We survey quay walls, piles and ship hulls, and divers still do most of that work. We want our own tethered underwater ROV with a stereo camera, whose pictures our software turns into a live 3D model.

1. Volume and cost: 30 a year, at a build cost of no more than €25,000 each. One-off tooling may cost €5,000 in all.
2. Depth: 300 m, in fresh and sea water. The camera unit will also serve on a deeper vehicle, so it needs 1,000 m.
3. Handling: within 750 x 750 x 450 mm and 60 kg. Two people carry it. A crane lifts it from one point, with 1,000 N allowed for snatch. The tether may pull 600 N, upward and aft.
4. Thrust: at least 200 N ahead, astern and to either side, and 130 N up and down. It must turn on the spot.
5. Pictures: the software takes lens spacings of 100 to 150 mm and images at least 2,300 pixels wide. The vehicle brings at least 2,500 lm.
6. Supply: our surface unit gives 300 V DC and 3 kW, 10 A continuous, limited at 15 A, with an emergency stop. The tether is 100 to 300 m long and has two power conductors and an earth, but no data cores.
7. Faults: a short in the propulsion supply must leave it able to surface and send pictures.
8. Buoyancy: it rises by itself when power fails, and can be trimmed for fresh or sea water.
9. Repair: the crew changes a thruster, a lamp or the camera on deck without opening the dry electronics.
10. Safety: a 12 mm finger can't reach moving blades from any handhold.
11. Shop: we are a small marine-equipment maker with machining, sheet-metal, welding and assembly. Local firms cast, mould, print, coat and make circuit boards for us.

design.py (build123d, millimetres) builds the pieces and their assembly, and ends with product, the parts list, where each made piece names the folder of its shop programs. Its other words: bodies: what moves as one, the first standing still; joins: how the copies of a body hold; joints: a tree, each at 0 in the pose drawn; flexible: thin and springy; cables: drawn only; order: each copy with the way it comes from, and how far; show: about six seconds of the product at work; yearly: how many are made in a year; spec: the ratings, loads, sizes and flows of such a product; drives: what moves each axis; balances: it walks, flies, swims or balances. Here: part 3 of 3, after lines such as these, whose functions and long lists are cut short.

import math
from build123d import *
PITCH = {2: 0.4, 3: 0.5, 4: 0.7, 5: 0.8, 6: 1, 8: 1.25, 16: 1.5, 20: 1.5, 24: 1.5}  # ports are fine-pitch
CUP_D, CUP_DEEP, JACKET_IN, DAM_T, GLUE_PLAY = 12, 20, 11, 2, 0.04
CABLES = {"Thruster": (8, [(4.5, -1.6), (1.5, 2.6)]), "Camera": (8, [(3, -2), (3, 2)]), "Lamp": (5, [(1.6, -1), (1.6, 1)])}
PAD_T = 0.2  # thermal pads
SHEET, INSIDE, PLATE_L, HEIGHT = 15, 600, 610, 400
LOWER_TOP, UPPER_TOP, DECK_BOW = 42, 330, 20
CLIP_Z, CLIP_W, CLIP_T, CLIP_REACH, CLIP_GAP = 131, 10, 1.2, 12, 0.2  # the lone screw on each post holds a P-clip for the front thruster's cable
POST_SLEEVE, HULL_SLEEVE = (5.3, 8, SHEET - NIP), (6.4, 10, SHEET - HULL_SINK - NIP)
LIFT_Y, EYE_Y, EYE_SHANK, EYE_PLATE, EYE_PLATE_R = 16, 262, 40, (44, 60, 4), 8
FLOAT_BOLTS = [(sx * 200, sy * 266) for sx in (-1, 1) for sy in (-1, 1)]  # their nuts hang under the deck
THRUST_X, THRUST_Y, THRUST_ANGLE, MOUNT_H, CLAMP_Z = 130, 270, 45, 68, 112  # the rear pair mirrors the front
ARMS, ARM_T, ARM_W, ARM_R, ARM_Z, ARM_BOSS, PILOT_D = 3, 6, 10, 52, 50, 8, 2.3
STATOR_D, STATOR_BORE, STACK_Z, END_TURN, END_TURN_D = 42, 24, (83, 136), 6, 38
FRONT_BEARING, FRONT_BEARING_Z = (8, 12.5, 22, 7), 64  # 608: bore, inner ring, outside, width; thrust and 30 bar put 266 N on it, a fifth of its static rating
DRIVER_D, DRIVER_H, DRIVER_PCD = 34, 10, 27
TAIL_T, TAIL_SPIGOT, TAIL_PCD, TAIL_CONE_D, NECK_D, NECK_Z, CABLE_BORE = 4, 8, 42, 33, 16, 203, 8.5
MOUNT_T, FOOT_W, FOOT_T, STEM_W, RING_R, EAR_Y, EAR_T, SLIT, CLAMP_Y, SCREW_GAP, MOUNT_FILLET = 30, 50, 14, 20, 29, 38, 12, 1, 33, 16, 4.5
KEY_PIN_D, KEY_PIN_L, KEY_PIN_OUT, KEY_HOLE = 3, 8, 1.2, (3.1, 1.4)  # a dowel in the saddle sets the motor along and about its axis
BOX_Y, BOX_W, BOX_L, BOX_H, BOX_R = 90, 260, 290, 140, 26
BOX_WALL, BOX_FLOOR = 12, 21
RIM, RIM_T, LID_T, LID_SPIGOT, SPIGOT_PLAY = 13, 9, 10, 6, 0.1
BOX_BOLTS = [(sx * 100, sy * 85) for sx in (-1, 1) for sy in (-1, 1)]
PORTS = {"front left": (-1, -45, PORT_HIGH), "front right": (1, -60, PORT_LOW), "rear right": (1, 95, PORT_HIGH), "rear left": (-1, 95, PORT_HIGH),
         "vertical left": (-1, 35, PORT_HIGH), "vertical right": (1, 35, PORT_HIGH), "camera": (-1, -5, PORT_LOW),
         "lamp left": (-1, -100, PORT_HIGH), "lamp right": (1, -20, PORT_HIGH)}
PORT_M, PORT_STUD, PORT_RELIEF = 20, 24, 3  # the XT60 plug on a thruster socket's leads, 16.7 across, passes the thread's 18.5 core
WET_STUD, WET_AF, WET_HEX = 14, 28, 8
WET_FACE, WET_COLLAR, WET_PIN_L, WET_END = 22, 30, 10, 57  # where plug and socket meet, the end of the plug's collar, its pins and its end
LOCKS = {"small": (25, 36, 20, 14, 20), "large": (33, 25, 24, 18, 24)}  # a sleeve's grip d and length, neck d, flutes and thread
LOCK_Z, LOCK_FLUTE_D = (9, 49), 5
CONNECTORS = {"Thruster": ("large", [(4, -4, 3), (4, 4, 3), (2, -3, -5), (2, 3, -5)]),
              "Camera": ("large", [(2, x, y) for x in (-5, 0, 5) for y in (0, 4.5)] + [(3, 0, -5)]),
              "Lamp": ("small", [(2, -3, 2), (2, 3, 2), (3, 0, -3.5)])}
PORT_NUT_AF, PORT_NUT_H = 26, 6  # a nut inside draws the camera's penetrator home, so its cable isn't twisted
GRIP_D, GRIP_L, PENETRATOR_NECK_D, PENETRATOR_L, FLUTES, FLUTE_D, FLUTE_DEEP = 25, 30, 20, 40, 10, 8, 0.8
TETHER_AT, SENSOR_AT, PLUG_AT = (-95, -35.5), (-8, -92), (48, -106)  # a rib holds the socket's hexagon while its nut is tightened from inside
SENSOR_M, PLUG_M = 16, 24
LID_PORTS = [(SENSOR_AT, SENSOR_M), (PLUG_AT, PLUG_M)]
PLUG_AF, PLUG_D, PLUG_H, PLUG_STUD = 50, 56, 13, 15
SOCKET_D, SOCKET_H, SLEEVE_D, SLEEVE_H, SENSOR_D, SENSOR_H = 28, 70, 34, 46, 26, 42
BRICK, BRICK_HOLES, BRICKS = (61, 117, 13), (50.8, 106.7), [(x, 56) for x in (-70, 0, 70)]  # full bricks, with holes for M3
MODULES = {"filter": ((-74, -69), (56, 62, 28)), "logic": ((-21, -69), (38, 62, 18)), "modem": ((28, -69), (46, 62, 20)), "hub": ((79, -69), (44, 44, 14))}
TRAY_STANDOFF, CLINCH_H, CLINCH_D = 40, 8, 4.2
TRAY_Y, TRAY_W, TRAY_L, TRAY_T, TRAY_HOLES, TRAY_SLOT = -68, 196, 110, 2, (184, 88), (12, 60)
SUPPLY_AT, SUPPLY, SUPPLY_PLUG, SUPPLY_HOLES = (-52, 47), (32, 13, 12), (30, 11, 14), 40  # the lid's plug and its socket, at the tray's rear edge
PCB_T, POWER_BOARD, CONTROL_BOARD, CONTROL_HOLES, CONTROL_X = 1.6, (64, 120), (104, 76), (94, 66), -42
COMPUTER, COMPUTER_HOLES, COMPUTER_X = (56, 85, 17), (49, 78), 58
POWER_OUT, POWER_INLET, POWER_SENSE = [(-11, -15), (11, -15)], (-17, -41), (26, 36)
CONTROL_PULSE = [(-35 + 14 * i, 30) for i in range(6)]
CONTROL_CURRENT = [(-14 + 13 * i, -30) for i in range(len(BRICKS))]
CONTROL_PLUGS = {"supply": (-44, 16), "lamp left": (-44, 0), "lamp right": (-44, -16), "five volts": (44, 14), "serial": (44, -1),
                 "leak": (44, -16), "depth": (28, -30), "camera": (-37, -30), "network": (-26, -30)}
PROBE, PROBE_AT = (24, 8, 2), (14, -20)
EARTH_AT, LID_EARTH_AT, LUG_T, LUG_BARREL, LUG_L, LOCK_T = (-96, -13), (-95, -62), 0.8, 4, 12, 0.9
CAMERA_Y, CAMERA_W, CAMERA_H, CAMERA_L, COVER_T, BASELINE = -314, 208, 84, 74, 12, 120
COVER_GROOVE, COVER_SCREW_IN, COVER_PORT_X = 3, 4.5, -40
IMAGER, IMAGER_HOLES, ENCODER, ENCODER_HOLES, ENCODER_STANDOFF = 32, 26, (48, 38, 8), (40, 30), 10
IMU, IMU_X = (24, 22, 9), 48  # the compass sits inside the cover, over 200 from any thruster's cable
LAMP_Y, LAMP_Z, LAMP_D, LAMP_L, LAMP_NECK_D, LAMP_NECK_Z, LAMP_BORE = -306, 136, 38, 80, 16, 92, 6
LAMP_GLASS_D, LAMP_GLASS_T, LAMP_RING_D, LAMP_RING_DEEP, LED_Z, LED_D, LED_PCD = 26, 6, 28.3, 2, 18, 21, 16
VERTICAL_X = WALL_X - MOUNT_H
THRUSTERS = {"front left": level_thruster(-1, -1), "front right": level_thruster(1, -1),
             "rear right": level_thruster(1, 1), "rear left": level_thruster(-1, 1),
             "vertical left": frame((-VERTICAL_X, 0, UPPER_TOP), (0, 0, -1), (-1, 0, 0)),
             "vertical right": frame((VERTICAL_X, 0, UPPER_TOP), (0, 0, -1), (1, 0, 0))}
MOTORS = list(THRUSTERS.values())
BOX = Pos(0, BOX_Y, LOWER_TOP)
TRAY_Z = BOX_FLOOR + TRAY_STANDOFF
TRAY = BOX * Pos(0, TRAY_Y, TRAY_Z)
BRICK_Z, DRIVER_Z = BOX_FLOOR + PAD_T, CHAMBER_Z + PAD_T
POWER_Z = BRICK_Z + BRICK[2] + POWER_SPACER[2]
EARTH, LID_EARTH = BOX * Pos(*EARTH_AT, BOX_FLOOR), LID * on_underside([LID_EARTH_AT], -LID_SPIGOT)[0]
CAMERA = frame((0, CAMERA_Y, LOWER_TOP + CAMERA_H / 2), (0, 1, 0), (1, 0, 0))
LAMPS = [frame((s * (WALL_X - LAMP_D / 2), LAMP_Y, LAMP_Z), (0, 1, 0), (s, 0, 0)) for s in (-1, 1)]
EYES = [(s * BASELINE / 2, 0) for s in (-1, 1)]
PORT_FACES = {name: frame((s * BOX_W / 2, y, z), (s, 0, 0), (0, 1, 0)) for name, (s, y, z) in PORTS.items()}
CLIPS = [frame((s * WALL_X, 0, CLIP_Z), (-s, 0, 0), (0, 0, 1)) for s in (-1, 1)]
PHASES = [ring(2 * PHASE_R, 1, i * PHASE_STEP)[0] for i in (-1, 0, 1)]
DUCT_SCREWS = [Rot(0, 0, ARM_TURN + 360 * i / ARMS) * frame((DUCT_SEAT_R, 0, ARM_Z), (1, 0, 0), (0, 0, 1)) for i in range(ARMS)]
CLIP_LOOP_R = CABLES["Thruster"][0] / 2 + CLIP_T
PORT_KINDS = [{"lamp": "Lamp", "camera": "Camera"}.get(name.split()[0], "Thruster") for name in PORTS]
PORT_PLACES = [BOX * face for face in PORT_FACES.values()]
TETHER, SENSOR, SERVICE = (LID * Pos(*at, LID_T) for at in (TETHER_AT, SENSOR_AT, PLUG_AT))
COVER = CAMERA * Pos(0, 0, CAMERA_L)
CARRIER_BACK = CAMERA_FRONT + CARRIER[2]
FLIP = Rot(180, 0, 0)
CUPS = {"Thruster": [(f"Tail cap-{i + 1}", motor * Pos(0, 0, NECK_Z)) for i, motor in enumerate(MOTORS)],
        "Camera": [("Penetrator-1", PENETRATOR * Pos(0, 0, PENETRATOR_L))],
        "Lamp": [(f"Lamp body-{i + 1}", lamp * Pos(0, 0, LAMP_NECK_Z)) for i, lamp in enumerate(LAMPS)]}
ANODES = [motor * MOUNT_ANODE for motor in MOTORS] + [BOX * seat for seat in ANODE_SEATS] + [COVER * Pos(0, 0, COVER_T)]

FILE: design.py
# ---- Electrics ----
# 300 V DC, 3 kW: surface box (310 V at most; its main switch, ground-fault monitor and emergency stop cut this rail and so all drives)
#     > tether socket > the lid's plug on the tray > input filter > three thruster converters, each behind a quick-acting 5 A fuse on its
#     power board, and the logic converter, with a 1 A fuse. Socket, plug and filter bear 20 A; all six drives at their peak would ask 16.
#     At 266 V, the end of 300 m of tether, a converter draws 4 A at full thrust and 5.9 A at its drives' peak; its fuse holds 7.5 A for an hour.
#     The surface box gives 10 A for good and limits at 15 A, which is 1 kW into a shorted tether and three times a fuse's rating: a shorted
#     converter is cut off within 3 s (IEC 60127, 2.75 times), and the vehicle restarts on four thrusters. The surface box trips and stays off
#     after 5 s over 10 A, or 5 s at 1 A more than the load that the vehicle reports, so it doesn't feed a partial short either.
#     The modem takes its signal off the filter. The earth core is bolted to the lid and, through the plug, to the floor, on bare spots.
#     The bought units have insulated terminals; the wires are drawn to their cases, two cores as one
# 24 V for thrusters, 3 x 62 A: each converter > current shunt > two 30 A fuses and XT60 plugs > wet-mate connector > 2.5 mm2 cores > motor driver > stator.
#     A drive takes 21 A, and 30 A at its peak, so a converter bears both its drives' peaks, 60 A. A 5 kW suppressor at each plug takes the
#     2 J of a braking rotor and holds the rail under 32 V. Each board's LED warns of a live rail while the lid is off.
#     Left board: front and rear left thrusters; middle board: vertical thrusters; right board: front and rear right thrusters.
#     The control board reads the three currents and scales all pulses down together when their sum passes the tether's budget. At 92% and
#     with 50 W for the logic that is 110 A (2.7 kW) on 100 m of tether and 100 A (2.4 kW) on 300 m: five drives at full thrust, or six at 87%.
#     It also ramps surge, which acts 60 above the centre of gravity, to keep the pitch small.
# 24 V for logic, 6 A, apart from the thrusters' rails: logic converter > control board > a 1 A fuse each for the two lamps, for the
#     camera with its inertial unit, and for modem and hub. Each lamp's 0.58 A is dimmed by a transistor that is fully on at 2.5 V.
# 5 V, 3 A, held up by a diode and a capacitor while a fuse clears: control board > computer.
# 3.3 V: control board > its microcontroller, depth sensor and leak probe.
# The control board's leads are keyed: JST VH for its supply, Micro-Fit with two pins for 24 V out and three for 5 V out, JST XH for signals.
# Each thruster rail meets the logic's return at its sensor's lead alone, so each motor driver takes its speed as a pulse on a pair of its own,
# through an optocoupler; it stops when the pulses stop. The drives have no brakes and no encoders.
def cable(d, finish, *corners):
    """A cable along straight runs, with bends of three diameters at its corners."""
    points = [Vector(c) for c in corners]
    ways = [(b - a).normalized() for a, b in zip(points, points[1:])]
    through = [(points[0], ways[0])]
    for corner, before, after in zip(points[1:], ways, ways[1:]):
        reach = 3.05 * d * math.tan(math.radians(before.get_angle(after)) / 2)
        through += [(corner - before * reach, before), (corner + after * reach, after)]
    return {"d": d, "finish": finish, "through": [["frame", list(p), list(w)] for p, w in through + [(points[-1], ways[-1])]]}


def spot(place, x=0, y=0, z=0):
    return (place * Pos(x, y, z)).position


def at_port(name, x, aft=0):
    """A point on the axis of a cable's port, or aft of it, x from the centre line."""
    side, y, z = PORTS[name]
    return spot(BOX, side * x, y + aft, z)


def at_level(point, z):
    return Vector(point.X, point.Y, z)


def power_plug(board, at):
    return spot(BOX, BRICKS[board][0] + at[0], BRICKS[board][1] + at[1], POWER_Z + PCB_T + PLUG_TOP)


def control_plug(at):
    return spot(TRAY, CONTROL_X + at[0], at[1], CLINCH_H + PCB_T + PLUG_TOP)


def module_face(name, x, way, z):
    """A point on the front (way -1) or rear (1) face of a module on the box's floor."""
    (cx, cy), size = MODULES[name]
    return spot(BOX, cx + x, cy + way * size[1] / 2, BOX_FLOOR + z)


def ahead(point, y):
    return point + Vector(0, y, 0)


def thruster_cable(name):
    motor, side = THRUSTERS[name], PORTS[name][0]
    if "front" in name:  # runs aft through the clip on the post
        turn, bend, clip = spot(motor, z=NECK_Z + 14), at_port(name, BEND_X), spot(CLIPS[side > 0], -CLIP_REACH, 0, CLIP_LOOP_R)
        way = [turn, (turn.X, DROP_Y, turn.Z), (clip.X, DROP_Y, clip.Z), (clip.X, bend.Y, clip.Z), bend]
    elif "rear" in name:  # hangs in a slack loop behind the rear window
        turn, bend = spot(motor, z=NECK_Z + 26), at_port(name, BEND_X)
        way = [turn, at_level(turn, 197), (side * 285, 240, 197), (side * 285, 268, 150), (side * 275, 235, LOOP_Z), at_level(bend, LOOP_Z), bend]
    else:
        turn, bend = spot(motor, z=NECK_Z + 26), at_port(name, VERTICAL_X)
        way = [turn, at_level(bend, turn.Z), bend]
    return cable(CABLES["Thruster"][0], BLACK, spot(motor, z=NECK_Z - JACKET_IN), *way, at_port(name, JACKET_X))


def in_box(*points):
    return [spot(BOX, *point) for point in points]


def down_to(plug, z):
    """Down into a plug from z over the box's underside."""
    return [at_level(plug, LOWER_TOP + z), plug]


def up_from(plug, z):
    return down_to(plug, z)[::-1]


def from_port(name, finish, core, turn_x, *way):
    """A pair of leads from the back of a port's socket into the box."""
    d, offset = core
    return cable(d, finish, at_port(name, BOX_W / 2 - WET_STUD, offset), at_port(name, turn_x, offset), *way)


def from_face(name, x, way, z, out):
    """Straight out of a module's face."""
    return [module_face(name, x, way, z), ahead(module_face(name, x, way, z), way * out)]


BLACK, RED, BLUE, GREY, DATA, EARTH_GREEN = "black rubber", "#b02018 plastic", "blue plastic", "light grey plastic", "white plastic", "green and yellow plastic"
PLUG_TOP, BEND_X, DROP_Y, LOOP_Z, PHASE_D = 8, 212, -62, 100, 3  # cables' ways
JACKET_X = BOX_W / 2 + WET_END
FEED, PULSE = CABLES["Thruster"][1]
CAMERA_POWER, CAMERA_DATA = CABLES["Camera"][1]
LAMP_JACKET, LAMP_CORES = CABLES["Lamp"]
# Each thruster's board and outlet, where its feed turns after the port, its way on, and the height from which it drops into its plug
FEEDS = {"rear left": (0, 0, 90, [], 90), "front left": (0, 1, 101, [(-104, 5, 88)], 82), "vertical left": (1, 0, 101, [(-84, 33, 94)], 94),
         "vertical right": (1, 1, 70, [], 96), "front right": (2, 0, 102, [(102, 0, 80)], 80), "rear right": (2, 1, 90, [], 90)}
CAMERA_TAIL = COVER * Pos(COVER_PORT_X, 0, 0)
CAMERA_JACKET = COVER_T + PENETRATOR_L - JACKET_IN
VIDEO_Z = CARRIER_BACK + ENCODER_STANDOFF
COMPUTER_EDGE = TRAY * Pos(COMPUTER_X - COMPUTER_HOLES[0] / 2 + 5, 0, CLINCH_H + 11)
SUPPLY_TOP, SUPPLY_BACK = TRAY * Pos(*SUPPLY_AT, TRAY_T + SUPPLY[2] + SUPPLY_PLUG[2]), TRAY * Pos(SUPPLY_AT[0], SUPPLY_AT[1] + SUPPLY[1] / 2, TRAY_T + 7)
cables = [thruster_cable(name) for name in THRUSTERS]
cables += [cable(d, finish, spot(m, x, 0, NECK_Z - JACKET_IN), spot(m, x, 0, DRIVER_Z + DRIVER_H)) for m in MOTORS for finish, (d, x) in ((RED, FEED), (GREY, PULSE))]
cables += [cable(PHASE_D, RED, spot(m, x, y, DRIVER_Z + 2), spot(m, x, y, STACK_Z[1] + END_TURN)) for m in MOTORS for x, y in PHASES]
for i, (name, (board, outlet, turn_x, way, drop)) in enumerate(FEEDS.items()):
    lane = 123 + 1.6 * i
    cables.append(from_port(name, RED, FEED, turn_x, *in_box(*way), *down_to(power_plug(board, POWER_OUT[outlet]), drop)))
    cables.append(from_port(name, GREY, PULSE, 101, at_level(at_port(name, 76, PULSE[1] + 8), LOWER_TOP + lane), *down_to(control_plug(CONTROL_PULSE[i]), lane)))
for lamp, name, turn_x, way, drop in zip(LAMPS, ("lamp left", "lamp right"), (92, 70), ([], [(28, -84, 105)]), (104, 105)):
    bend = at_port(name, 203)
    cables.append(cable(LAMP_JACKET, BLACK, spot(lamp, z=LAMP_NECK_Z - JACKET_IN), spot(lamp, z=LAMP_NECK_Z + 25), (bend.X, -100, 70), at_level(bend, 70), bend, at_port(name, JACKET_X)))
    for finish, (d, x) in zip((RED, BLUE), LAMP_CORES):
        beside = Vector(x, x, x)
        cables.append(cable(d, finish, spot(lamp, x, 0, LAMP_NECK_Z - JACKET_IN), spot(lamp, x, 0, LED_Z - PAD_T)))
        cables.append(from_port(name, finish, (d, x), turn_x - 2 * x * PORTS[name][0], *[p + beside for p in in_box(*way) + down_to(control_plug(CONTROL_PLUGS[name]), drop)]))
cables += [
    # The camera, outside and in
    cable(CABLES["Camera"][0], BLACK, spot(CAMERA_TAIL, z=CAMERA_JACKET), spot(CAMERA_TAIL, z=85), (-215, -70, 52), at_level(at_port("camera", 215), 52), at_port("camera", 215), at_port("camera", JACKET_X)),
    *[cable(d, finish, spot(CAMERA_TAIL, x, 0, CAMERA_JACKET), spot(CAMERA, COVER_PORT_X + x, 0, VIDEO_Z + 5 + x), spot(CAMERA, 5 - ENCODER_HOLES[0] / 2, 0, VIDEO_Z + 5 + x))
      for finish, (d, x) in ((RED, CAMERA_POWER), (DATA, CAMERA_DATA))],
    *[cable(0.5, GREY, spot(CAMERA, 0.8 * x, 0, CARRIER_BACK + PCB_T), spot(CAMERA, 0.8 * x, 0, VIDEO_Z + 0.8), spot(CAMERA, x / BASELINE * ENCODER[0], 0, VIDEO_Z + 0.8)) for x, _ in EYES],
    cable(2, GREY, spot(COVER, IMU_X + IMU[0] / 2, 0, -10), spot(COVER, 78, 0, -10), spot(CAMERA, 78, 0, VIDEO_Z + 5), spot(CAMERA, ENCODER_HOLES[0] / 2 - 5, 0, VIDEO_Z + 5)),
    from_port("camera", RED, CAMERA_POWER, 104, *in_box((-104, -30, 80), (-103, -98, 97)), *down_to(control_plug(CONTROL_PLUGS["camera"]), 97)),
    from_port("camera", DATA, CAMERA_DATA, 98, *in_box((-80, -8, 75), (80, -8, 75), (80, -8, 52), (80, -55, 52), (80, -55, BOX_FLOOR + MODULES["hub"][1][2]))),
    # 300 V and earth: the lid's leads hang in a loop that lets it be drawn forward and tipped up, and end in one plug
    cable(5, RED, spot(TETHER, z=-PORT_STUD), *in_box((*TETHER_AT, 104), (-95, 26, 104), (-46, 66, 106)), *down_to(spot(SUPPLY_TOP, 6), 106)),
    cable(2.4, EARTH_GREEN, spot(TETHER, 4, -5, -PORT_STUD), *in_box((-91, -40.5, 116), (-62, -50, 118)), spot(LID_EARTH, 33, 0, LUG_BARREL / 2), spot(LID_EARTH, LUG_L - 3, 0, LUG_BARREL / 2)),
    cable(2.4, EARTH_GREEN, spot(TETHER, 6, 0, -PORT_STUD), *in_box((-89, -35.5, 107), (-89, 22, 107), (-56, 50, 107)), *down_to(spot(SUPPLY_TOP, -8), 107)),
    cable(2.4, EARTH_GREEN, spot(SUPPLY_BACK, -8), spot(SUPPLY_BACK, -8, 8), *in_box((-60, -7, 45), (-66, -13, BOX_FLOOR + LUG_BARREL / 2)), spot(EARTH, LUG_L - 3, 0, LUG_BARREL / 2)),
    cable(4, RED, spot(SUPPLY_BACK, 6), spot(SUPPLY_BACK, 6, 16), *in_box((-50, -3, 43)), *from_face("filter", 18, 1, 22, 14)[::-1]),
    *[cable(3, RED, *from_face("filter", 4 + 10 * i, 1, 6 + 3 * i, 11), *in_box((x + POWER_INLET[0] + 8, -8, 47 + 4 * i)), *down_to(power_plug(i, POWER_INLET), 72)) for i, (x, _) in enumerate(BRICKS)],
    cable(2, RED, *from_face("filter", 22, -1, 8, 8), *from_face("logic", -13, -1, 8, 8)[::-1]),
    # Logic supply, network and sensors
    cable(3, RED, *from_face("logic", 13, 1, 8, 10), *in_box((-8, -2, 44), (-8, -2, 86), (-20, -52, 96)), *down_to(control_plug(CONTROL_PLUGS["supply"]), 92)),
    cable(2, RED, *up_from(control_plug(CONTROL_PLUGS["network"]), 95), *in_box((-68, -79, 95), (20, -79, 90), (20, -79, 56), (66, -80, 50)), spot(BOX, 66, -80, BOX_FLOOR + MODULES["hub"][1][2])),
    cable(2, RED, spot(BOX, 57, -69, BOX_FLOOR + 8), spot(BOX, 51, -69, BOX_FLOOR + 8)),
    *[cable(3, DATA, *from_face(a, xa, -1, z, 14), *from_face(b, xb, -1, z, out)[::-1]) for a, xa, b, xb, z, out in (("filter", 14, "modem", -16, 14, 14), ("modem", 16, "hub", -16, 8, 23))],
    cable(3, DATA, *in_box((79, -69, BOX_FLOOR + MODULES["hub"][1][2]), (79, -69, 52), (20, -69, 52), (20, -69, TRAY_Z + CLINCH_H + 11)), spot(COMPUTER_EDGE, 0, -1)),
    *[cable(2, finish, *up_from(control_plug(CONTROL_PLUGS[name]), rise), spot(COMPUTER_EDGE, -8, CONTROL_PLUGS[name][1] + 8), spot(COMPUTER_EDGE, 0, CONTROL_PLUGS[name][1] + 8))
      for name, finish, rise in (("five volts", RED, 100), ("serial", GREY, 94))],
    *[cable(2, GREY, *up_from(power_plug(i, POWER_SENSE), 66), at_level(ahead(power_plug(i, POWER_SENSE), -30), LOWER_TOP + 117 + 2 * i),
            *in_box((CONTROL_X + at[0], -8, 117 + 2 * i)), *down_to(control_plug(at), 117 + 2 * i)) for i, at in enumerate(CONTROL_CURRENT)],
    cable(2, GREY, spot(SENSOR, z=-LID_T - LID_SPIGOT), *in_box((*SENSOR_AT, 109), (-8, -46, 109), (70, -46, 109), (70, -98, 109)), *down_to(control_plug(CONTROL_PLUGS["depth"]), 98)),
    cable(1.5, GREY, *in_box((*PROBE_AT, BOX_FLOOR + PROBE[2]), (*PROBE_AT, 32), (14, -4, 38), (14, -4, 98)), *down_to(control_plug(CONTROL_PLUGS["leak"]), 98)),
]


# ---- Product ----
def made(folder, material, finish, **more):
    return {"folder": folder, "material": material, "finish": finish, **more}


def unit(name, material, finish, grams, *threads):
    return {"bought": name, "material": material, "finish": finish, "grams": grams, **({"threads": list(threads)} if threads else {})}


def thread(male, m, place, length):
    """A thread from a face, down its -z."""
    return {"male": male, "d": m, "pitch": PITCH[m], "from": list(place.position), "to": list(spot(place, z=-length))}


def standoff(m, length, stud_l, grams):
    return unit(f"male-female hexagon standoff M{m} x {length} + {stud_l}, brass", "brass", "brass", grams,
                thread(True, m, Pos(), stud_l), thread(False, m, Pos(0, 0, length), 2 * m))


def names(piece, first, last=None):
    return [f"{piece}-{i}" for i in range(first, (last or first) + 1)]


def share(piece, i, count=1):
    """The copies of a piece that belong to the i-th of several like assemblies."""
    return names(piece, i * count + 1, (i + 1) * count)


def put(copies, way=None, travel=30, **more):
    return {"put": copies, **({"from": list(way), "travel": travel} if way is not None else {}), **more}


def heading(place, x, y, z):
    return [round(v, 6) for v in spot(place, x, y, z) - place.position]


POTTINGS = {copy: (f"{kind} cable dam-{i + 1}", f"{kind} cable potting-{i + 1}", cup) for kind in CUPS for i, (copy, cup) in enumerate(CUPS[kind])}


def potted(copy):
    dam, resin, cup = POTTINGS[copy]
    return [put([dam], heading(cup, 0, 0, 1)), put([resin], in_place="poured")]


def anode_steps(i):
    return [put(share(piece, i), heading(ANODES[i], 0, 0, 1), 20) for piece in ("Anode", "Anode screw")]


def moves(place, *legs):
    return [heading(place, *leg) for leg in legs]


def propeller(i):
    return share(("Right-hand propeller", "Left-hand propeller")[i % 2], i // 2)


def duct_steps(i):
    """Fits a thruster's propeller and duct."""
    motor, front = MOTORS[i], heading(MOTORS[i], 0, 0, -1)
    return [put(propeller(i), front, 45), put(share("Propeller washer", i), front, 12), put(share("Propeller nut", i), front, 12),
            put(share("Duct", i), front, 55),
            *[put([screw], heading(motor * seat, 0, 0, 1), 12) for screw, seat in zip(share("Duct screw", i, ARMS), DUCT_SCREWS)]]


def thruster_steps(i):
    motor = MOTORS[i]
    front, rear = heading(motor, 0, 0, -1), heading(motor, 0, 0, 1)
    one = lambda piece, count=1: share(piece, i, count)
    return [
        {"group": f"nose {i + 1}", "steps": [
            put(one("Motor nose")), put(one("Nose O-ring"), rear, 8), put(one("Shaft seal"), front, 14), put(one("Outer shaft seal"), front, 8)]},
        {"group": f"rotor {i + 1}", "steps": [
            put(one("Shaft")), put(one("Front bearing inner") + one("Front bearing outer"), front, 72), put(one("Shaft circlip"), front, 65),
            put([f"@nose {i + 1}"], front, 75), put(one("Bore circlip"), rear, 85),
            put(one("Rotor"), rear, 75), put(one("Rear bearing inner") + one("Rear bearing outer"), rear, 10)]},
        {"group": f"tail {i + 1}", "steps": [put(one("Tail cap")), *potted(*one("Tail cap")), put(one("Tail O-ring"), front, 8)]},
        {"group": f"thruster {i + 1}", "steps": [
            put(one("Motor housing")), put(one("Stator"), front, 80), put(one("Wave washer"), front, 90),
            put([f"@rotor {i + 1}"], front, 90), put(one("Nose screw", ARMS), front, 30),
            put(one("Driver pad"), rear), put(one("Motor driver"), rear), put(one("Driver screw", 2), rear), put([f"@tail {i + 1}"], rear, 12), put(one("Tail screw", 3), rear),
            put(one("Spider"), front, 60), *[put(one(piece, ARMS), front, 30) for piece in ("Spider sleeve", "Spider washer", "Spider screw")],
            put(one("Drive pin"), heading(motor, 0, 1, 0), 70), *duct_steps(i)]},
        {"group": f"mount {i + 1}", "steps": [
            put(one("Thruster mount")), put(one("Saddle pin"), heading(motor, -1, 0, 0)), put(one("Foot pin", 2), heading(motor, 1, 0, 0)), *anode_steps(i)]}]


def nut_steps(piece, i, off):
    """A mount's four nuts come in by pairs from its two sides."""
    return [put(share(piece, 2 * i + k, 2), path=moves(MOTORS[i], (off, 0, 0), (0, 30 * side, 0))) for k, side in enumerate((-1, 1))]


def clamp_steps(i):
    away = moves(MOTORS[i], (-40, 0, 0), *([] if i < 4 else [(0, 0, -36), (40 + RING_R - VERTICAL_X, 0, 0)]))  # a vertical thruster's cap comes in over the lid
    return [put(share("Mount cap", i), path=away), put(share("Clamp screw", i, 4), path=away), *nut_steps("Clamp nut", i, 8)]


def lamp_steps(i):
    return {"group": f"lamp {i + 1}", "steps": [
        put(share("Lamp body", i)), *potted(*share("Lamp body", i)), put(share("LED pad", i), FORE), put(share("LED module", i), FORE), put(share("LED screw", i, 2), FORE), put(share("Lamp window", i), FORE),
        put(share("Lamp O-ring", i), FORE), put(share("Lamp bezel", i), FORE), put(share("Bezel screw", i, 6), FORE)]}


def side_steps(i):
    """Bolts one side plate to the brackets of both decks."""
    out, inward = SIDES[i], SIDES[1 - i]
    return [put(share("Plate screw", i, 8) + share("Plate screw", i + 2, 8), out), put(share("Plate nut", i, 8) + share("Plate nut", i + 2, 8), inward, 12)]


def port_copy(piece, i):
    """The socket or the plug of the i-th port."""
    return [f"{PORT_KINDS[i]} {piece}-{PORT_KINDS[:i + 1].count(PORT_KINDS[i])}"]


def socket_steps(i):
    out = heading(PORT_PLACES[i], 0, 0, 1)
    return [put(share("Port O-ring", i), out, 10), put(port_copy("socket", i), out, WET_STUD + 2)]


def plug_steps(i):
    """Pushes a cable's plug home, and screws on the sleeve that is captive on the cable."""
    sizes, out = [CONNECTORS[kind][0] for kind in PORT_KINDS[:i + 1]], heading(PORT_PLACES[i], 0, 0, 1)
    sleeve = f"{sizes[i].capitalize()} locking sleeve-{sizes.count(sizes[i])}"
    return [{"group": f"plug {i + 1}", "steps": [put(port_copy("plug", i)), put([sleeve], out, 50)]}, put([f"@plug {i + 1}"], out, WET_FACE - WET_HEX)]


ABOVE, BELOW, FORE, AFT, SIDES = (0, 0, 1), (0, 0, -1), (0, -1, 0), (0, 1, 0), [(-1, 0, 0), (1, 0, 0)]
ALU, A4, ANODISED, FRAME_BLACK, NYLON = "aluminium 6061-T6", "stainless steel 316", "#1c1c1e anodised", "#1d2024 plastic", "#1e1e20 plastic"
MOTOR = "frameless brushless motor 42 x 53, sensorless, 24 V 490 W, 1.1 N m at 3500 rpm"
STANDARD = {"Deck screw": "ISO7380 M5x30", "Deck washer": "ISO7089 M5", "Lower deck nut": "ISO7040 M5", "Upper deck screw": "ISO7380 M5x20", "Upper deck nut": "ISO7040 M5",
            "Plate screw": "ISO7380 M5x25", "Plate nut": "ISO7040 M5", "Box bracket screw": "ISO7380 M5x8", "Anode screw": "ISO4762 M4x14",
            "Float bolt": "ISO4762 M6x70", "Float nut": "ISO7040 M6", "Eye nut": "ISO7040 M8", "Trim screw": "ISO7380 M5x40", "Hull bolt": "ISO4762 M6x20",
            "Clip screw": "ISO7380 M4x25", "Clip washer": "ISO7089 M4", "Clip nut": "ISO10511 M4",
            "Driver screw": "ISO4762 M3x8", "Tail screw": "ISO4762 M3x10", "Nose screw": "ISO4762 M3x16", "Spider screw": "ISO4762 M3x12", "Spider washer": "ISO7089 M3",
            "Drive pin": "ISO2338 3x20", "Propeller nut": "ISO7040 M5", "Duct screw": "TAPPING 2.9x9.5", "Clamp screw": "ISO4762 M4x30", "Clamp nut": "ISO10511 M4",
            "Saddle pin": "ISO2338 3x8", "Foot pin": "ISO2338 4x16", "Mount screw": "ISO7380 M5x35", "Mount nut": "ISO7040 M5", "Post screw": "ISO7380 M5x30",
            "Lid screw": "ISO4762 M5x20", "Lid washer": "ISO7089 M5", "Lid dowel": "ISO2338 5x14",
            "Power board screw": "ISO4762 M3x25", "Inertial unit screw": "ISO7380 M4x8", "Module screw": "ISO7380 M4x8", "Tray screw": "ISO7380 M4x8",
            "Clinch standoff": "STANDOFF M3x8", "Board screw": "ISO4762 M3x6", "Supply plug screw": "ISO4762 M3x6", "Cover screw": "ISO4762 M3x20", "Retainer screw": "ISO7380 M3x10",
            "Carrier dowel": "ISO2338 3x12", "Carrier screw": "ISO4762 M4x16", "Sensor screw": "ISO7045 M2x6", "Video board screw": "ISO4762 M3x6",
            "LED screw": "ISO7045 M2x6", "Bezel screw": "ISO7045 M2x8", "Saddle screw": "ISO7380 M5x30", "Saddle nut": "ISO7040 M5", "Earth screw": "ISO7380 M4x8"}
BEARINGS = {"Front bearing": "BEARING 608", "Rear bearing": "BEARING 698"}  # hardened and greased; they run in the dry motor
CONTACTS = {"Thruster": "two 40 A and two signal contacts", "Camera": "two 5 A contacts and two Ethernet pairs", "Lamp": "two 5 A contacts"}
O_RINGS = {"Nose O-ring": "39x2", "Tail O-ring": "33x2", "Port O-ring": "22x2", "Sensor O-ring": "18x2", "Socket O-ring": "22x2", "Plug O-ring": "26x2", "Window O-ring": "30x2", "Lamp O-ring": "26x1.5"}
TURNING = ("Shaft", "Rotor", "Front bearing inner", "Rear bearing inner", "Shaft circlip", "Drive pin", "Propeller washer", "Propeller nut")
BONDS = [("Stator", "Motor housing", "glue"), ("Rotor", "Shaft", "glue"), ("Front bearing inner", "Shaft", "press"), ("Rear bearing inner", "Shaft", "press"),
         ("Front bearing outer", "Motor nose", "glue"), ("Shaft seal", "Motor nose", "press"), ("Outer shaft seal", "Motor nose", "press"),
         ("Drive pin", "Shaft", "press"), ("Saddle pin", "Thruster mount", "press"), ("Mount cap", "Motor housing", "clamp")]
OUTWARD = {name: 1080 * (-1) ** i for i, name in enumerate(THRUSTERS)}  # three turns that drive water out of the duct's mouth


def running(seconds, **turns):
    return {"move": {name: OUTWARD[name] * turns[name.replace(" ", "_")] for name in THRUSTERS}, "seconds": seconds, "steady": True}


product = {
    "name": "Stereo-camera inspection ROV",
    "yearly": 30,
    "pieces": {
        "Side plate": made("side_plate", "HDPE", FRAME_BLACK),
        "Lower deck": made("lower_deck", "HDPE", FRAME_BLACK),
        "Upper deck": made("upper_deck", "HDPE", FRAME_BLACK),
        "Bracket": made("bracket", A4, "stainless steel"),
        "Eye plate": made("eye_plate", "aluminium 5052-H32", ANODISED),
        "Float": made("float", "foam", "#f5ad08 paint"),  # rigid PVC foam, 0.3 g/cm3, under a sprayed polyurea skin
        "Motor housing": made("motor_housing", ALU, ANODISED),
        "Motor nose": made("motor_nose", ALU, ANODISED),
        "Tail cap": made("tail_cap", ALU, ANODISED),
        "Shaft": made("shaft", A4, "chrome"),
        "Spider": made("spider", "PA12", NYLON),
        "Duct": made("duct", "PA12", NYLON),
        "Right-hand propeller": made("right_propeller", "PA12", NYLON),
        "Left-hand propeller": made("left_propeller", "PA12", NYLON),
        "Thruster mount": made("thruster_mount", ALU, ANODISED),
        "Mount cap": made("mount_cap", ALU, ANODISED),

        "Box": made("box", ALU, ANODISED, threads=[thread(False, PORT_M, face, BOX_WALL) for face in PORT_FACES.values()]),
        "Lid": made("lid", ALU, ANODISED, threads=[thread(False, m, Pos(*at, LID_T), LID_T + LID_SPIGOT) for at, m in LID_PORTS]),
        "Penetrator": made("penetrator", ALU, "#9c1a14 anodised", threads=[thread(True, PORT_M, Pos(), PORT_STUD)]),
        "Service plug": made("service_plug", ALU, ANODISED, threads=[thread(True, PLUG_M, Pos(), PLUG_STUD)]),
        "Tray": made("tray", "aluminium 5052-H32", "aluminium"),
        "Power board": made("power_board", "FR4", "green"),
        "Control board": made("control_board", "FR4", "green"),
        "Camera housing": made("camera_housing", ALU, "#2b2b2d anodised"),
        "Camera cover": made("camera_cover", ALU, "#2b2b2d anodised"),
        "Window retainer": made("window_retainer", ALU, "#0e0e10 anodised"),
        "Window cushion": made("window_cushion", "acetal (POM)", "#1f8f84 plastic"),
        "Sensor carrier": made("sensor_carrier", ALU, ANODISED),
        "Lamp body": made("lamp_body", ALU, ANODISED),
        "Lamp bezel": made("lamp_bezel", ALU, ANODISED),
        "Lamp saddle": made("lamp_saddle", ALU, ANODISED),
        **{piece: {"bought": size, "material": A4, "finish": "stainless steel"} for piece, size in STANDARD.items()},
        **{f"{piece} {race}": {"bought": size, "material": "bearing steel 100Cr6", "finish": "steel"} for piece, size in BEARINGS.items() for race in ("inner", "outer")},
        **{f"{kind} socket": unit(f"wet-mate bulkhead socket M20 x 1.5, 300 bar, {CONTACTS[kind]}, with leads", material, finish, grams,
                                  thread(True, PORT_M, Pos(), WET_STUD), thread(True, LOCKS[CONNECTORS[kind][0]][-1], Pos(0, 0, WET_FACE), WET_FACE - WET_HEX))
           for kind, material, finish, grams in (("Thruster", "aluminium", ANODISED, 48), ("Camera", "aluminium", ANODISED, 45), ("Lamp", A4, "stainless steel", 85))},
        **{f"{kind} plug": unit(f"wet-mate cable plug, moulded on its cable, 300 bar, {CONTACTS[kind]}", "neoprene on a hard core, gold-plated contacts", BLACK, grams)
           for kind, grams in (("Thruster", 20), ("Camera", 16), ("Lamp", 9))},
        **{f"{size.capitalize()} locking sleeve": unit(f"locking sleeve M{LOCKS[size][-1]} x 1.5 for a wet-mate connector", "acetal", "#9c1a14 plastic", grams,
                                                       thread(False, LOCKS[size][-1], Pos(0, 0, WET_COLLAR), WET_COLLAR - LOCK_Z[0])) for size, grams in (("small", 10), ("large", 17))},
        **{piece: {"bought": f"ORING {size}", "material": "rubber NBR"} for piece, size in O_RINGS.items()},
        **{f"{kind} cable potting": unit("polyurethane potting resin for underwater cables", "polyurethane rubber", BLACK, 1.5) for kind in CABLES},
        **{f"{kind} cable dam": unit(f"neoprene wire seal 12 x 2, pierced for the {kind.lower()} cable's cores", "rubber CR", BLACK, 0.2) for kind in CABLES},
        **{piece: unit("large washer ISO7093 M5, 15 x 1, stainless A4", A4, "stainless steel", 1.2) for piece in ("Lower deck washer", "Upper deck washer", "Propeller washer")},
        "Post washer": unit("large washer ISO7093 M5, 15 x 1, stainless A4, blackened", A4, "blackened steel", 1.2),
        **{piece: unit("large washer ISO7093 M6, 18 x 1.6, stainless A4", A4, "stainless steel", 2.8) for piece in ("Float nut washer", "Hull washer")},
        **{piece: unit("compression limiter {:g} x {:g} x {:g}, stainless A4".format(*size), A4, "stainless steel", grams)
           for piece, size, grams in (("Post sleeve", POST_SLEEVE, 3.3), ("Hull sleeve", HULL_SLEEVE, 2.5))},
        "Cable clip": {**unit("nylon P-clip 8 mm, 10 wide, M4, black", "PA6", NYLON, 0.75), "flexible": True},
        "Spider sleeve": unit("spacer sleeve 3.2 x 5 x 5, stainless A4", A4, "stainless steel", 0.5),
        "Power spacer": unit("spacer sleeve 3.2 x 6 x 4, aluminium", "aluminium", "aluminium", 0.2),
        "Anode": unit("zinc button anode 18 x 8, for M4", "zinc", "zinc", 13.6),
        "Shaft circlip": {**unit("shaft circlip DIN 471 8 x 0.8, groove 7.6 x 0.9", "spring steel", "blackened spring steel", 0.2), "flexible": True},
        "Bore circlip": {**unit("bore circlip DIN 472 22 x 1, groove 23 x 1.1", "spring steel", "blackened spring steel", 1), "flexible": True},
        **{piece: unit("graphite thermal pad 0.2, die-cut", "graphite", "dark grey plastic", grams) for piece, grams in (("Driver pad", 0.2), ("Converter pad", 2), ("LED pad", 0.1))},
        **{piece: unit("bulkhead nut M20 x 1.5, 26 across flats x 6, anodised aluminium", "aluminium", "#9c1a14 anodised", 4.4, thread(False, PORT_M, FLIP, PORT_NUT_H))
           for piece in ("Port nut", "Socket nut")},
        "Earth lug": unit("crimp ring terminal M4, bare, 1.5-2.5 mm2", "copper, tinned", "tin", 0.7),
        "Earth lock washer": unit("spring lock washer M4, DIN 127 B, 4.1 x 7.6 x 0.9", A4, "stainless steel", 0.2),
        "Lid O-ring": unit("O-ring 315 x 3.5, NBR 70", "rubber NBR", BLACK, 12),
        "Cover O-ring": unit("O-ring 138 x 2, NBR 70", "rubber NBR", BLACK, 2),
        "Float washer": unit("mudguard washer 6.4 x 25 x 1.5, stainless A4", A4, "stainless steel", 5),
        "Trim weight": unit("coated lead trim weight 190 g, 50 x 22 x 16", "lead", "black paint", 190),
        "Eye washer": unit("large washer ISO7093 M8, 24 x 2, stainless A4", A4, "stainless steel", 6),
        **{piece: unit("long-shank collar eye bolt M8 x 40, 140 kg along the shank and 100 kg at 45 degrees, stainless A4", A4, "stainless steel", 58, thread(True, 8, Pos(), EYE_SHANK))
           for piece in ("Tether eye", "Lifting eye")},
        "Stator": unit(MOTOR, "laminated silicon steel and copper", "copper", 380),
        "Rotor": unit(MOTOR, "steel sleeve with neodymium magnets", "nickel", 135),
        "Wave washer": unit("bearing preload wave washer 15.9 x 18.7, 1.3 free, 25 N at 0.5", "spring steel", "blackened steel", 0.1),
        "Shaft seal": unit("spring-energised PTFE rotary shaft seal 8 x 16 x 5, 40 bar", "PTFE", "dark grey plastic", 2),
        "Outer shaft seal": unit("spring-energised PTFE rotary shaft seal 8 x 20 x 5 with a silt lip, 40 bar", "PTFE", "dark grey plastic", 3),
        "Motor driver": unit("sensorless brushless speed controller 24 V (40 V at most) 30 A, round, coated, reversible, opto-isolated pulse input", "FR4 on aluminium", "green", 18),
        "Tether socket": unit("wet-mate bulkhead connector M20 x 1.5, two pins a pole and earth, 600 V 20 A, 300 bar", A4, BLACK, 150, thread(True, PORT_M, Pos(), PORT_STUD),
                              thread(True, 20, Pos(0, 0, SOCKET_H + 14), 14)),
        "Tether dummy plug": unit("dummy plug with locking sleeve for a wet-mate connector", "acetal", NYLON, 50, thread(False, 20, FLIP, 16)),
        "Depth sensor": unit("pressure and temperature sensor 50 bar, M16 x 1.5, I2C, 3.3 V", "aluminium", ANODISED, 60, thread(True, SENSOR_M, Pos(), LID_T + LID_SPIGOT)),
        "Converter": unit("DC-DC converter 200-400 V to 24 V, 1500 W (62 A), isolated, full brick, baseplate-cooled, output bears 35 V", "aluminium", "aluminium", 240),
        "Logic converter": unit("DC-DC converter 200-400 V to 24 V, 150 W, isolated, chassis mount, with 1 A input fuse", "aluminium", "aluminium", 85),
        "Supply plug": unit("keyed latching plug and flanged socket, two poles and leading earth, 600 V 20 A, finger-safe", "PA6 V0", "green plastic", 16),
        "Input filter": unit("DC line filter 400 V 20 A with inrush limiter and modem tap", "steel", "zinc steel", 190),
        "Tether modem": unit("power-line Ethernet modem 100 Mbit/s, 24 V 3 W", "aluminium", "dark grey paint", 60),
        "Ethernet hub": unit("Ethernet hub, 5 ports, 100 Mbit/s, 24 V 1 W", "aluminium", "blue paint", 30),
        "Computer": unit("single-board computer with heat sink, 5 V 8 W", "FR4 and aluminium", "green", 90),
        "Inertial unit": unit("nine-axis inertial sensor with compass, I2C, 3.3 V", "aluminium", "red paint", 14),
        "Leak probe": unit("self-adhesive leak sensor", "FR4", "white plastic", 1),
        "Tray standoff": standoff(4, TRAY_STANDOFF, 8, 14), "Video standoff": standoff(3, ENCODER_STANDOFF, 6, 2),
        "Camera window": unit("thermally toughened borosilicate window 40 x 12, glass to DIN 7080, polished", "glass", "clear", 34),
        "Lamp window": unit("thermally toughened borosilicate window 26 x 6, glass to DIN 7080, polished", "glass", "clear", 7),
        "Image sensor": unit("camera module 2688 x 1520, 30 frames a second, with lens, 3.3 V 0.5 W", "FR4 and glass", "#55524c plastic", 16),
        "Video board": unit("two-channel video encoder board with Ethernet and I2C, 24 V 4 W", "FR4 and aluminium", "green", 25),
        "LED module": unit("LED module 24 V 14 W, 1500 lm, with lenses and current regulator, on aluminium", "aluminium", "#e8e4d0 plastic", 4),
    },
    "bodies": {"frame": ["Lower deck-1"], **{f"{name} rotor": [f"{piece}-{i + 1}" for piece in TURNING] + propeller(i) for i, name in enumerate(THRUSTERS)}},
    "joins": [[f"{a}-{i}", f"{b}-{i}", how] for i in range(1, 7) for a, b, how in BONDS]
             + [[dowel, "Camera housing-1", "press"] for dowel in names("Carrier dowel", 1, 2)] + [["Lid dowel-1", "Box-1", "press"]]
             + [[pin, f"Thruster mount-{i + 1}", "press"] for i in range(6) for pin in share("Foot pin", i, 2)]
             + [[post, "Tray-1", "press"] for post in names("Clinch standoff", 1, 8)]
             + [[f"Converter-{i}", f"Power board-{i}", "solder"] for i in (1, 2, 3)] + [["Leak probe-1", "Box-1", "glue"]]
             + [[screw, f"Thruster mount-{5 + i}", "glue"] for i in (0, 1) for screw in share("Post screw", i, 2)]  # threadlocker, as on the hull bolts
             + [[bolt, "Box-1" if i < len(BOX_BOLTS) else "Camera housing-1", "glue"] for i, bolt in enumerate(names("Hull bolt", 1, 6))]
             + [[resin, wetted, "glue"] for copy, (dam, resin, _) in POTTINGS.items() for wetted in (copy, dam)],
    "joints": [{"name": name, "type": "hinge", "on": "frame", "moves": f"{name} rotor", "at": list(spot(motor, z=FRONT_BEARING_Z)), "axis": heading(motor, 0, 0, 1)}
               for name, motor in THRUSTERS.items()],
    # direct drive: at 3500 rpm a ducted 100 propeller gives about 115 N and takes 1.1 N m (21 A); the driver's 30 A sets the peak
    "drives": [{"joint": name, "by": [f"Stator-{i + 1}", f"Rotor-{i + 1}"], "rated": 1.1, "peak": 1.6, "speed": 3500 * 6, "brake": False} for i, name in enumerate(THRUSTERS)],
    "cables": cables,
    # Dry screws in metal are set with medium threadlocker, wet ones in aluminium with barrier paste; screws that bear on HDPE get 1 N m and
    # locking nuts. The post screws and hull bolts have no nuts: they seat on their sleeves at 3.5 and 6 N m, in primed threads with medium
    # threadlocker, which also keeps the water out. Each saddle and its motor's barrel are left bare, so the mount's anode guards both.
    # Each cable comes with its plug and sleeve, and is potted into its unit on the bench. The box is finished on the bench too: its sockets
    # are screwed in from outside, the camera's data lead is plugged down into the hub before the tray goes in, and it is shut and vacuum-tested.
    # A thruster, a lamp or the camera is unplugged by hand and changed with the box shut.
    # For a fuse, unplug the tether, vent the box and undo the lid's screws with a ratchet, which has 115 of room under the upper deck. Lift the lid 7,
    # draw it 40 forward and tip its rear edge up by 100. With its two plugs pulled through that gap, it comes out forward, over the camera.
    "order": [
        *[step for i in range(6) for step in thruster_steps(i)], lamp_steps(0), lamp_steps(1),
        {"group": "gland", "steps": [put(["Penetrator-1"]), *potted("Penetrator-1"), put(share("Port O-ring", len(PORTS)), FORE)]},
        {"group": "cover", "steps": [put(["Camera cover-1"]), put(["@gland"], AFT, PORT_STUD + 2), put(["Port nut-1"], FORE, 13), *anode_steps(8),
                                     put(["Inertial unit-1"], FORE), put(names("Inertial unit screw", 1, 2), FORE)]},
        {"group": "sensors", "steps": [
            put(["Sensor carrier-1"]), put(names("Image sensor", 1, 2), AFT), put(names("Sensor screw", 1, 4), AFT), put(names("Video standoff", 1, 4), AFT),
            put(["Video board-1"], AFT), put(names("Video board screw", 1, 4), AFT)]},
        {"group": "camera", "steps": [
            put(["Camera housing-1"]), *[put(names(piece, 1, 2), FORE) for piece in ("Window O-ring", "Camera window", "Window cushion", "Window retainer")],
            put(names("Retainer screw", 1, 12), FORE), put(names("Carrier dowel", 1, 2), AFT, 70), put(["@sensors"], AFT, 65), put(names("Carrier screw", 1, 2), AFT, 70),
            put(["Cover O-ring-1"], AFT), put(["@cover"], AFT), put(names("Cover screw", 1, 8), AFT)]},
        {"group": "tray", "steps": [
            put(["Tray-1"]), put(names("Clinch standoff", 1, 8), BELOW), put(["Control board-1", "Computer-1"], ABOVE), put(names("Board screw", 1, 8), ABOVE),
            put(["Supply plug-1"], ABOVE), put(names("Supply plug screw", 1, 2), ABOVE)]},
        *[{"group": f"power {i + 1}", "steps": [  # soldered and tested on the bench
            put(share("Converter", i)), put(share("Power spacer", i, 4), ABOVE), put(share("Power board", i), ABOVE)]} for i in range(len(BRICKS))],
        {"group": "lid", "steps": [
            put(["Lid-1"]), put(["Sensor O-ring-1", "Socket O-ring-1", "Plug O-ring-1"], ABOVE), put(["Tether socket-1", "Depth sensor-1", "Service plug-1"], ABOVE, 50),
            put(["Socket nut-1"], BELOW), *[put([f"{piece}-2"], BELOW) for piece in ("Earth lug", "Earth lock washer", "Earth screw")]]},
        {"group": "box", "steps": [
            put(["Box-1"]), put(["Lid dowel-1"], ABOVE), *anode_steps(6), *anode_steps(7),
            *[put(copies, ABOVE, BOX_H) for copies in (
                ["Earth lug-1"], ["Earth lock washer-1"], ["Earth screw-1"], names("Converter pad", 1, 3), ["@power 1"], ["@power 2"], ["@power 3"], names("Power board screw", 1, 12),
                ["Input filter-1", "Logic converter-1", "Tether modem-1", "Ethernet hub-1", "Leak probe-1"], names("Module screw", 1, 8), names("Tray standoff", 1, 4))],
            *[step for i in range(len(PORTS)) for step in socket_steps(i)], put(["@tray"], ABOVE, BOX_H), put(names("Tray screw", 1, 4), ABOVE, BOX_H),
            put(["Lid O-ring-1"], ABOVE), put(["@lid"], ABOVE), put(names("Lid washer", 1, 16), ABOVE), put(names("Lid screw", 1, 16), ABOVE),
            *[put(copies, SIDES[i], 45) for i in (0, 1) for copies in (share("Bracket", 16 + i), share("Box bracket screw", i, 2))]]},
        {"group": "upper deck", "steps": [
            put(["Upper deck-1"]), put(names("Upper deck washer", 1, 32), ABOVE),
            put(names("Bracket", 9, 16), BELOW), put(names("Upper deck screw", 1, 16), ABOVE), put(names("Upper deck nut", 1, 16), BELOW, 12),
            put(names("Eye plate", 1, 2), ABOVE), put(["Tether eye-1", "Lifting eye-1"], ABOVE, 45),
            *[put(copies, BELOW) for copies in (names("Eye plate", 3, 4), names("Eye washer", 1, 2), names("Eye nut", 1, 2))],
            *[step for i in range(4) for step in (
                put([f"@mount {i + 1}"], BELOW), put(share("Mount screw", i, 4), ABOVE, 40), *nut_steps("Mount nut", i, -12),
                put([f"@thruster {i + 1}"], BELOW, 60), *clamp_steps(i))]]},
        put(["Lower deck-1"]), put(["@box"], ABOVE), put(["@camera"], ABOVE), *[put(names(piece, 1, 6), BELOW) for piece in ("Hull sleeve", "Hull washer", "Hull bolt")],
        put(names("Bracket", 1, 8), ABOVE), put(names("Deck washer", 1, 20), ABOVE, 10), put(names("Deck screw", 1, 20), ABOVE, 35),
        put(names("Trim weight", 1, 2), ABOVE), put(names("Trim screw", 1, 2), ABOVE, 45),
        put(names("Lower deck washer", 1, 22), BELOW, 15), put(names("Lower deck nut", 1, 22), BELOW, 15),
        put(["Side plate-1"], SIDES[0]), put(["@upper deck"], path=[[SHEET, 0, 0], [0, 0, 220]]), put(["Side plate-2"], SIDES[1]), *side_steps(0), *side_steps(1),
        *[step for i in (0, 1) for step in (
            put([f"@lamp {i + 1}"], FORE, 120), put(share("Lamp saddle", i), SIDES[1 - i], 50), put(share("Saddle screw", i, 2), SIDES[i], 35),
            put(share("Saddle nut", i, 2), SIDES[1 - i], 45),
            put(share("Clip screw", i), SIDES[i]), *[put(share(piece, i), SIDES[1 - i]) for piece in ("Cable clip", "Clip washer", "Clip nut")],
            put([f"@mount {5 + i}"], SIDES[1 - i]), *[put(share(piece, i, 2), SIDES[i], 35) for piece in ("Post sleeve", "Post washer", "Post screw")],
            put([f"@thruster {5 + i}"], path=[[SIDES[1 - i][0] * KEY_HOLE[1], 0, 0], [0, 0, 280]]), *clamp_steps(4 + i))],
        *[step for i in range(len(PORTS)) for step in plug_steps(i)],
        put(["Float-1"], ABOVE, 80), put(names("Float washer", 1, 4), ABOVE), put(names("Float bolt", 1, 4), ABOVE, 100),
        *[put(share(piece, i), path=[[0, 0, -14], [0, y / 4, 0]]) for piece in ("Float nut washer", "Float nut") for i, (_, y) in enumerate(FLOAT_BOLTS)],
        put(["Tether dummy plug-1"], ABOVE, 150),
    ],
    "balances": True,  # with foam of 0.3 g/cm3 it weighs 49.8 kg and displaces 50.6 litres (50.4 at 30 bar), centred 49 above its weight
    "show": [
        running(1.2, front_left=0, front_right=0, rear_right=0, rear_left=0, vertical_left=1, vertical_right=1),
        {"light": True, "seconds": 0.4},
        running(1.8, front_left=-2, front_right=-2, rear_right=2, rear_left=2, vertical_left=2, vertical_right=2),
        running(1.3, front_left=-3, front_right=-1, rear_right=1, rear_left=3, vertical_left=2.5, vertical_right=2.5),
        running(1.3, front_left=-4, front_right=0, rear_right=2, rear_left=2, vertical_left=1, vertical_right=1),
    ],
    "spec": {"size": [INSIDE + 2 * SHEET, PLATE_L + 2 * DECK_BOW, HEIGHT],
             "grams": 49000,
             "volts": 300, "watts": 3000, "ip": 68,
             # thrust, tether pull and a hoist at 2 g; the water's 30 bar on box and thrusters and 100 bar on the camera act from outside and aren't listed
             "loads": [{"on": f"Thruster mount-{i + 1}", "newtons": 115, "way": heading(motor, 0, 0, 1), "at": list(spot(motor, z=CLAMP_Z))} for i, motor in enumerate(MOTORS)]
                      + [{"on": "Tether eye-1", "newtons": 600, "way": [0, 0.7, 0.7]}, {"on": "Lifting eye-1", "newtons": 1000, "way": [0, 0, 1]}]},
}
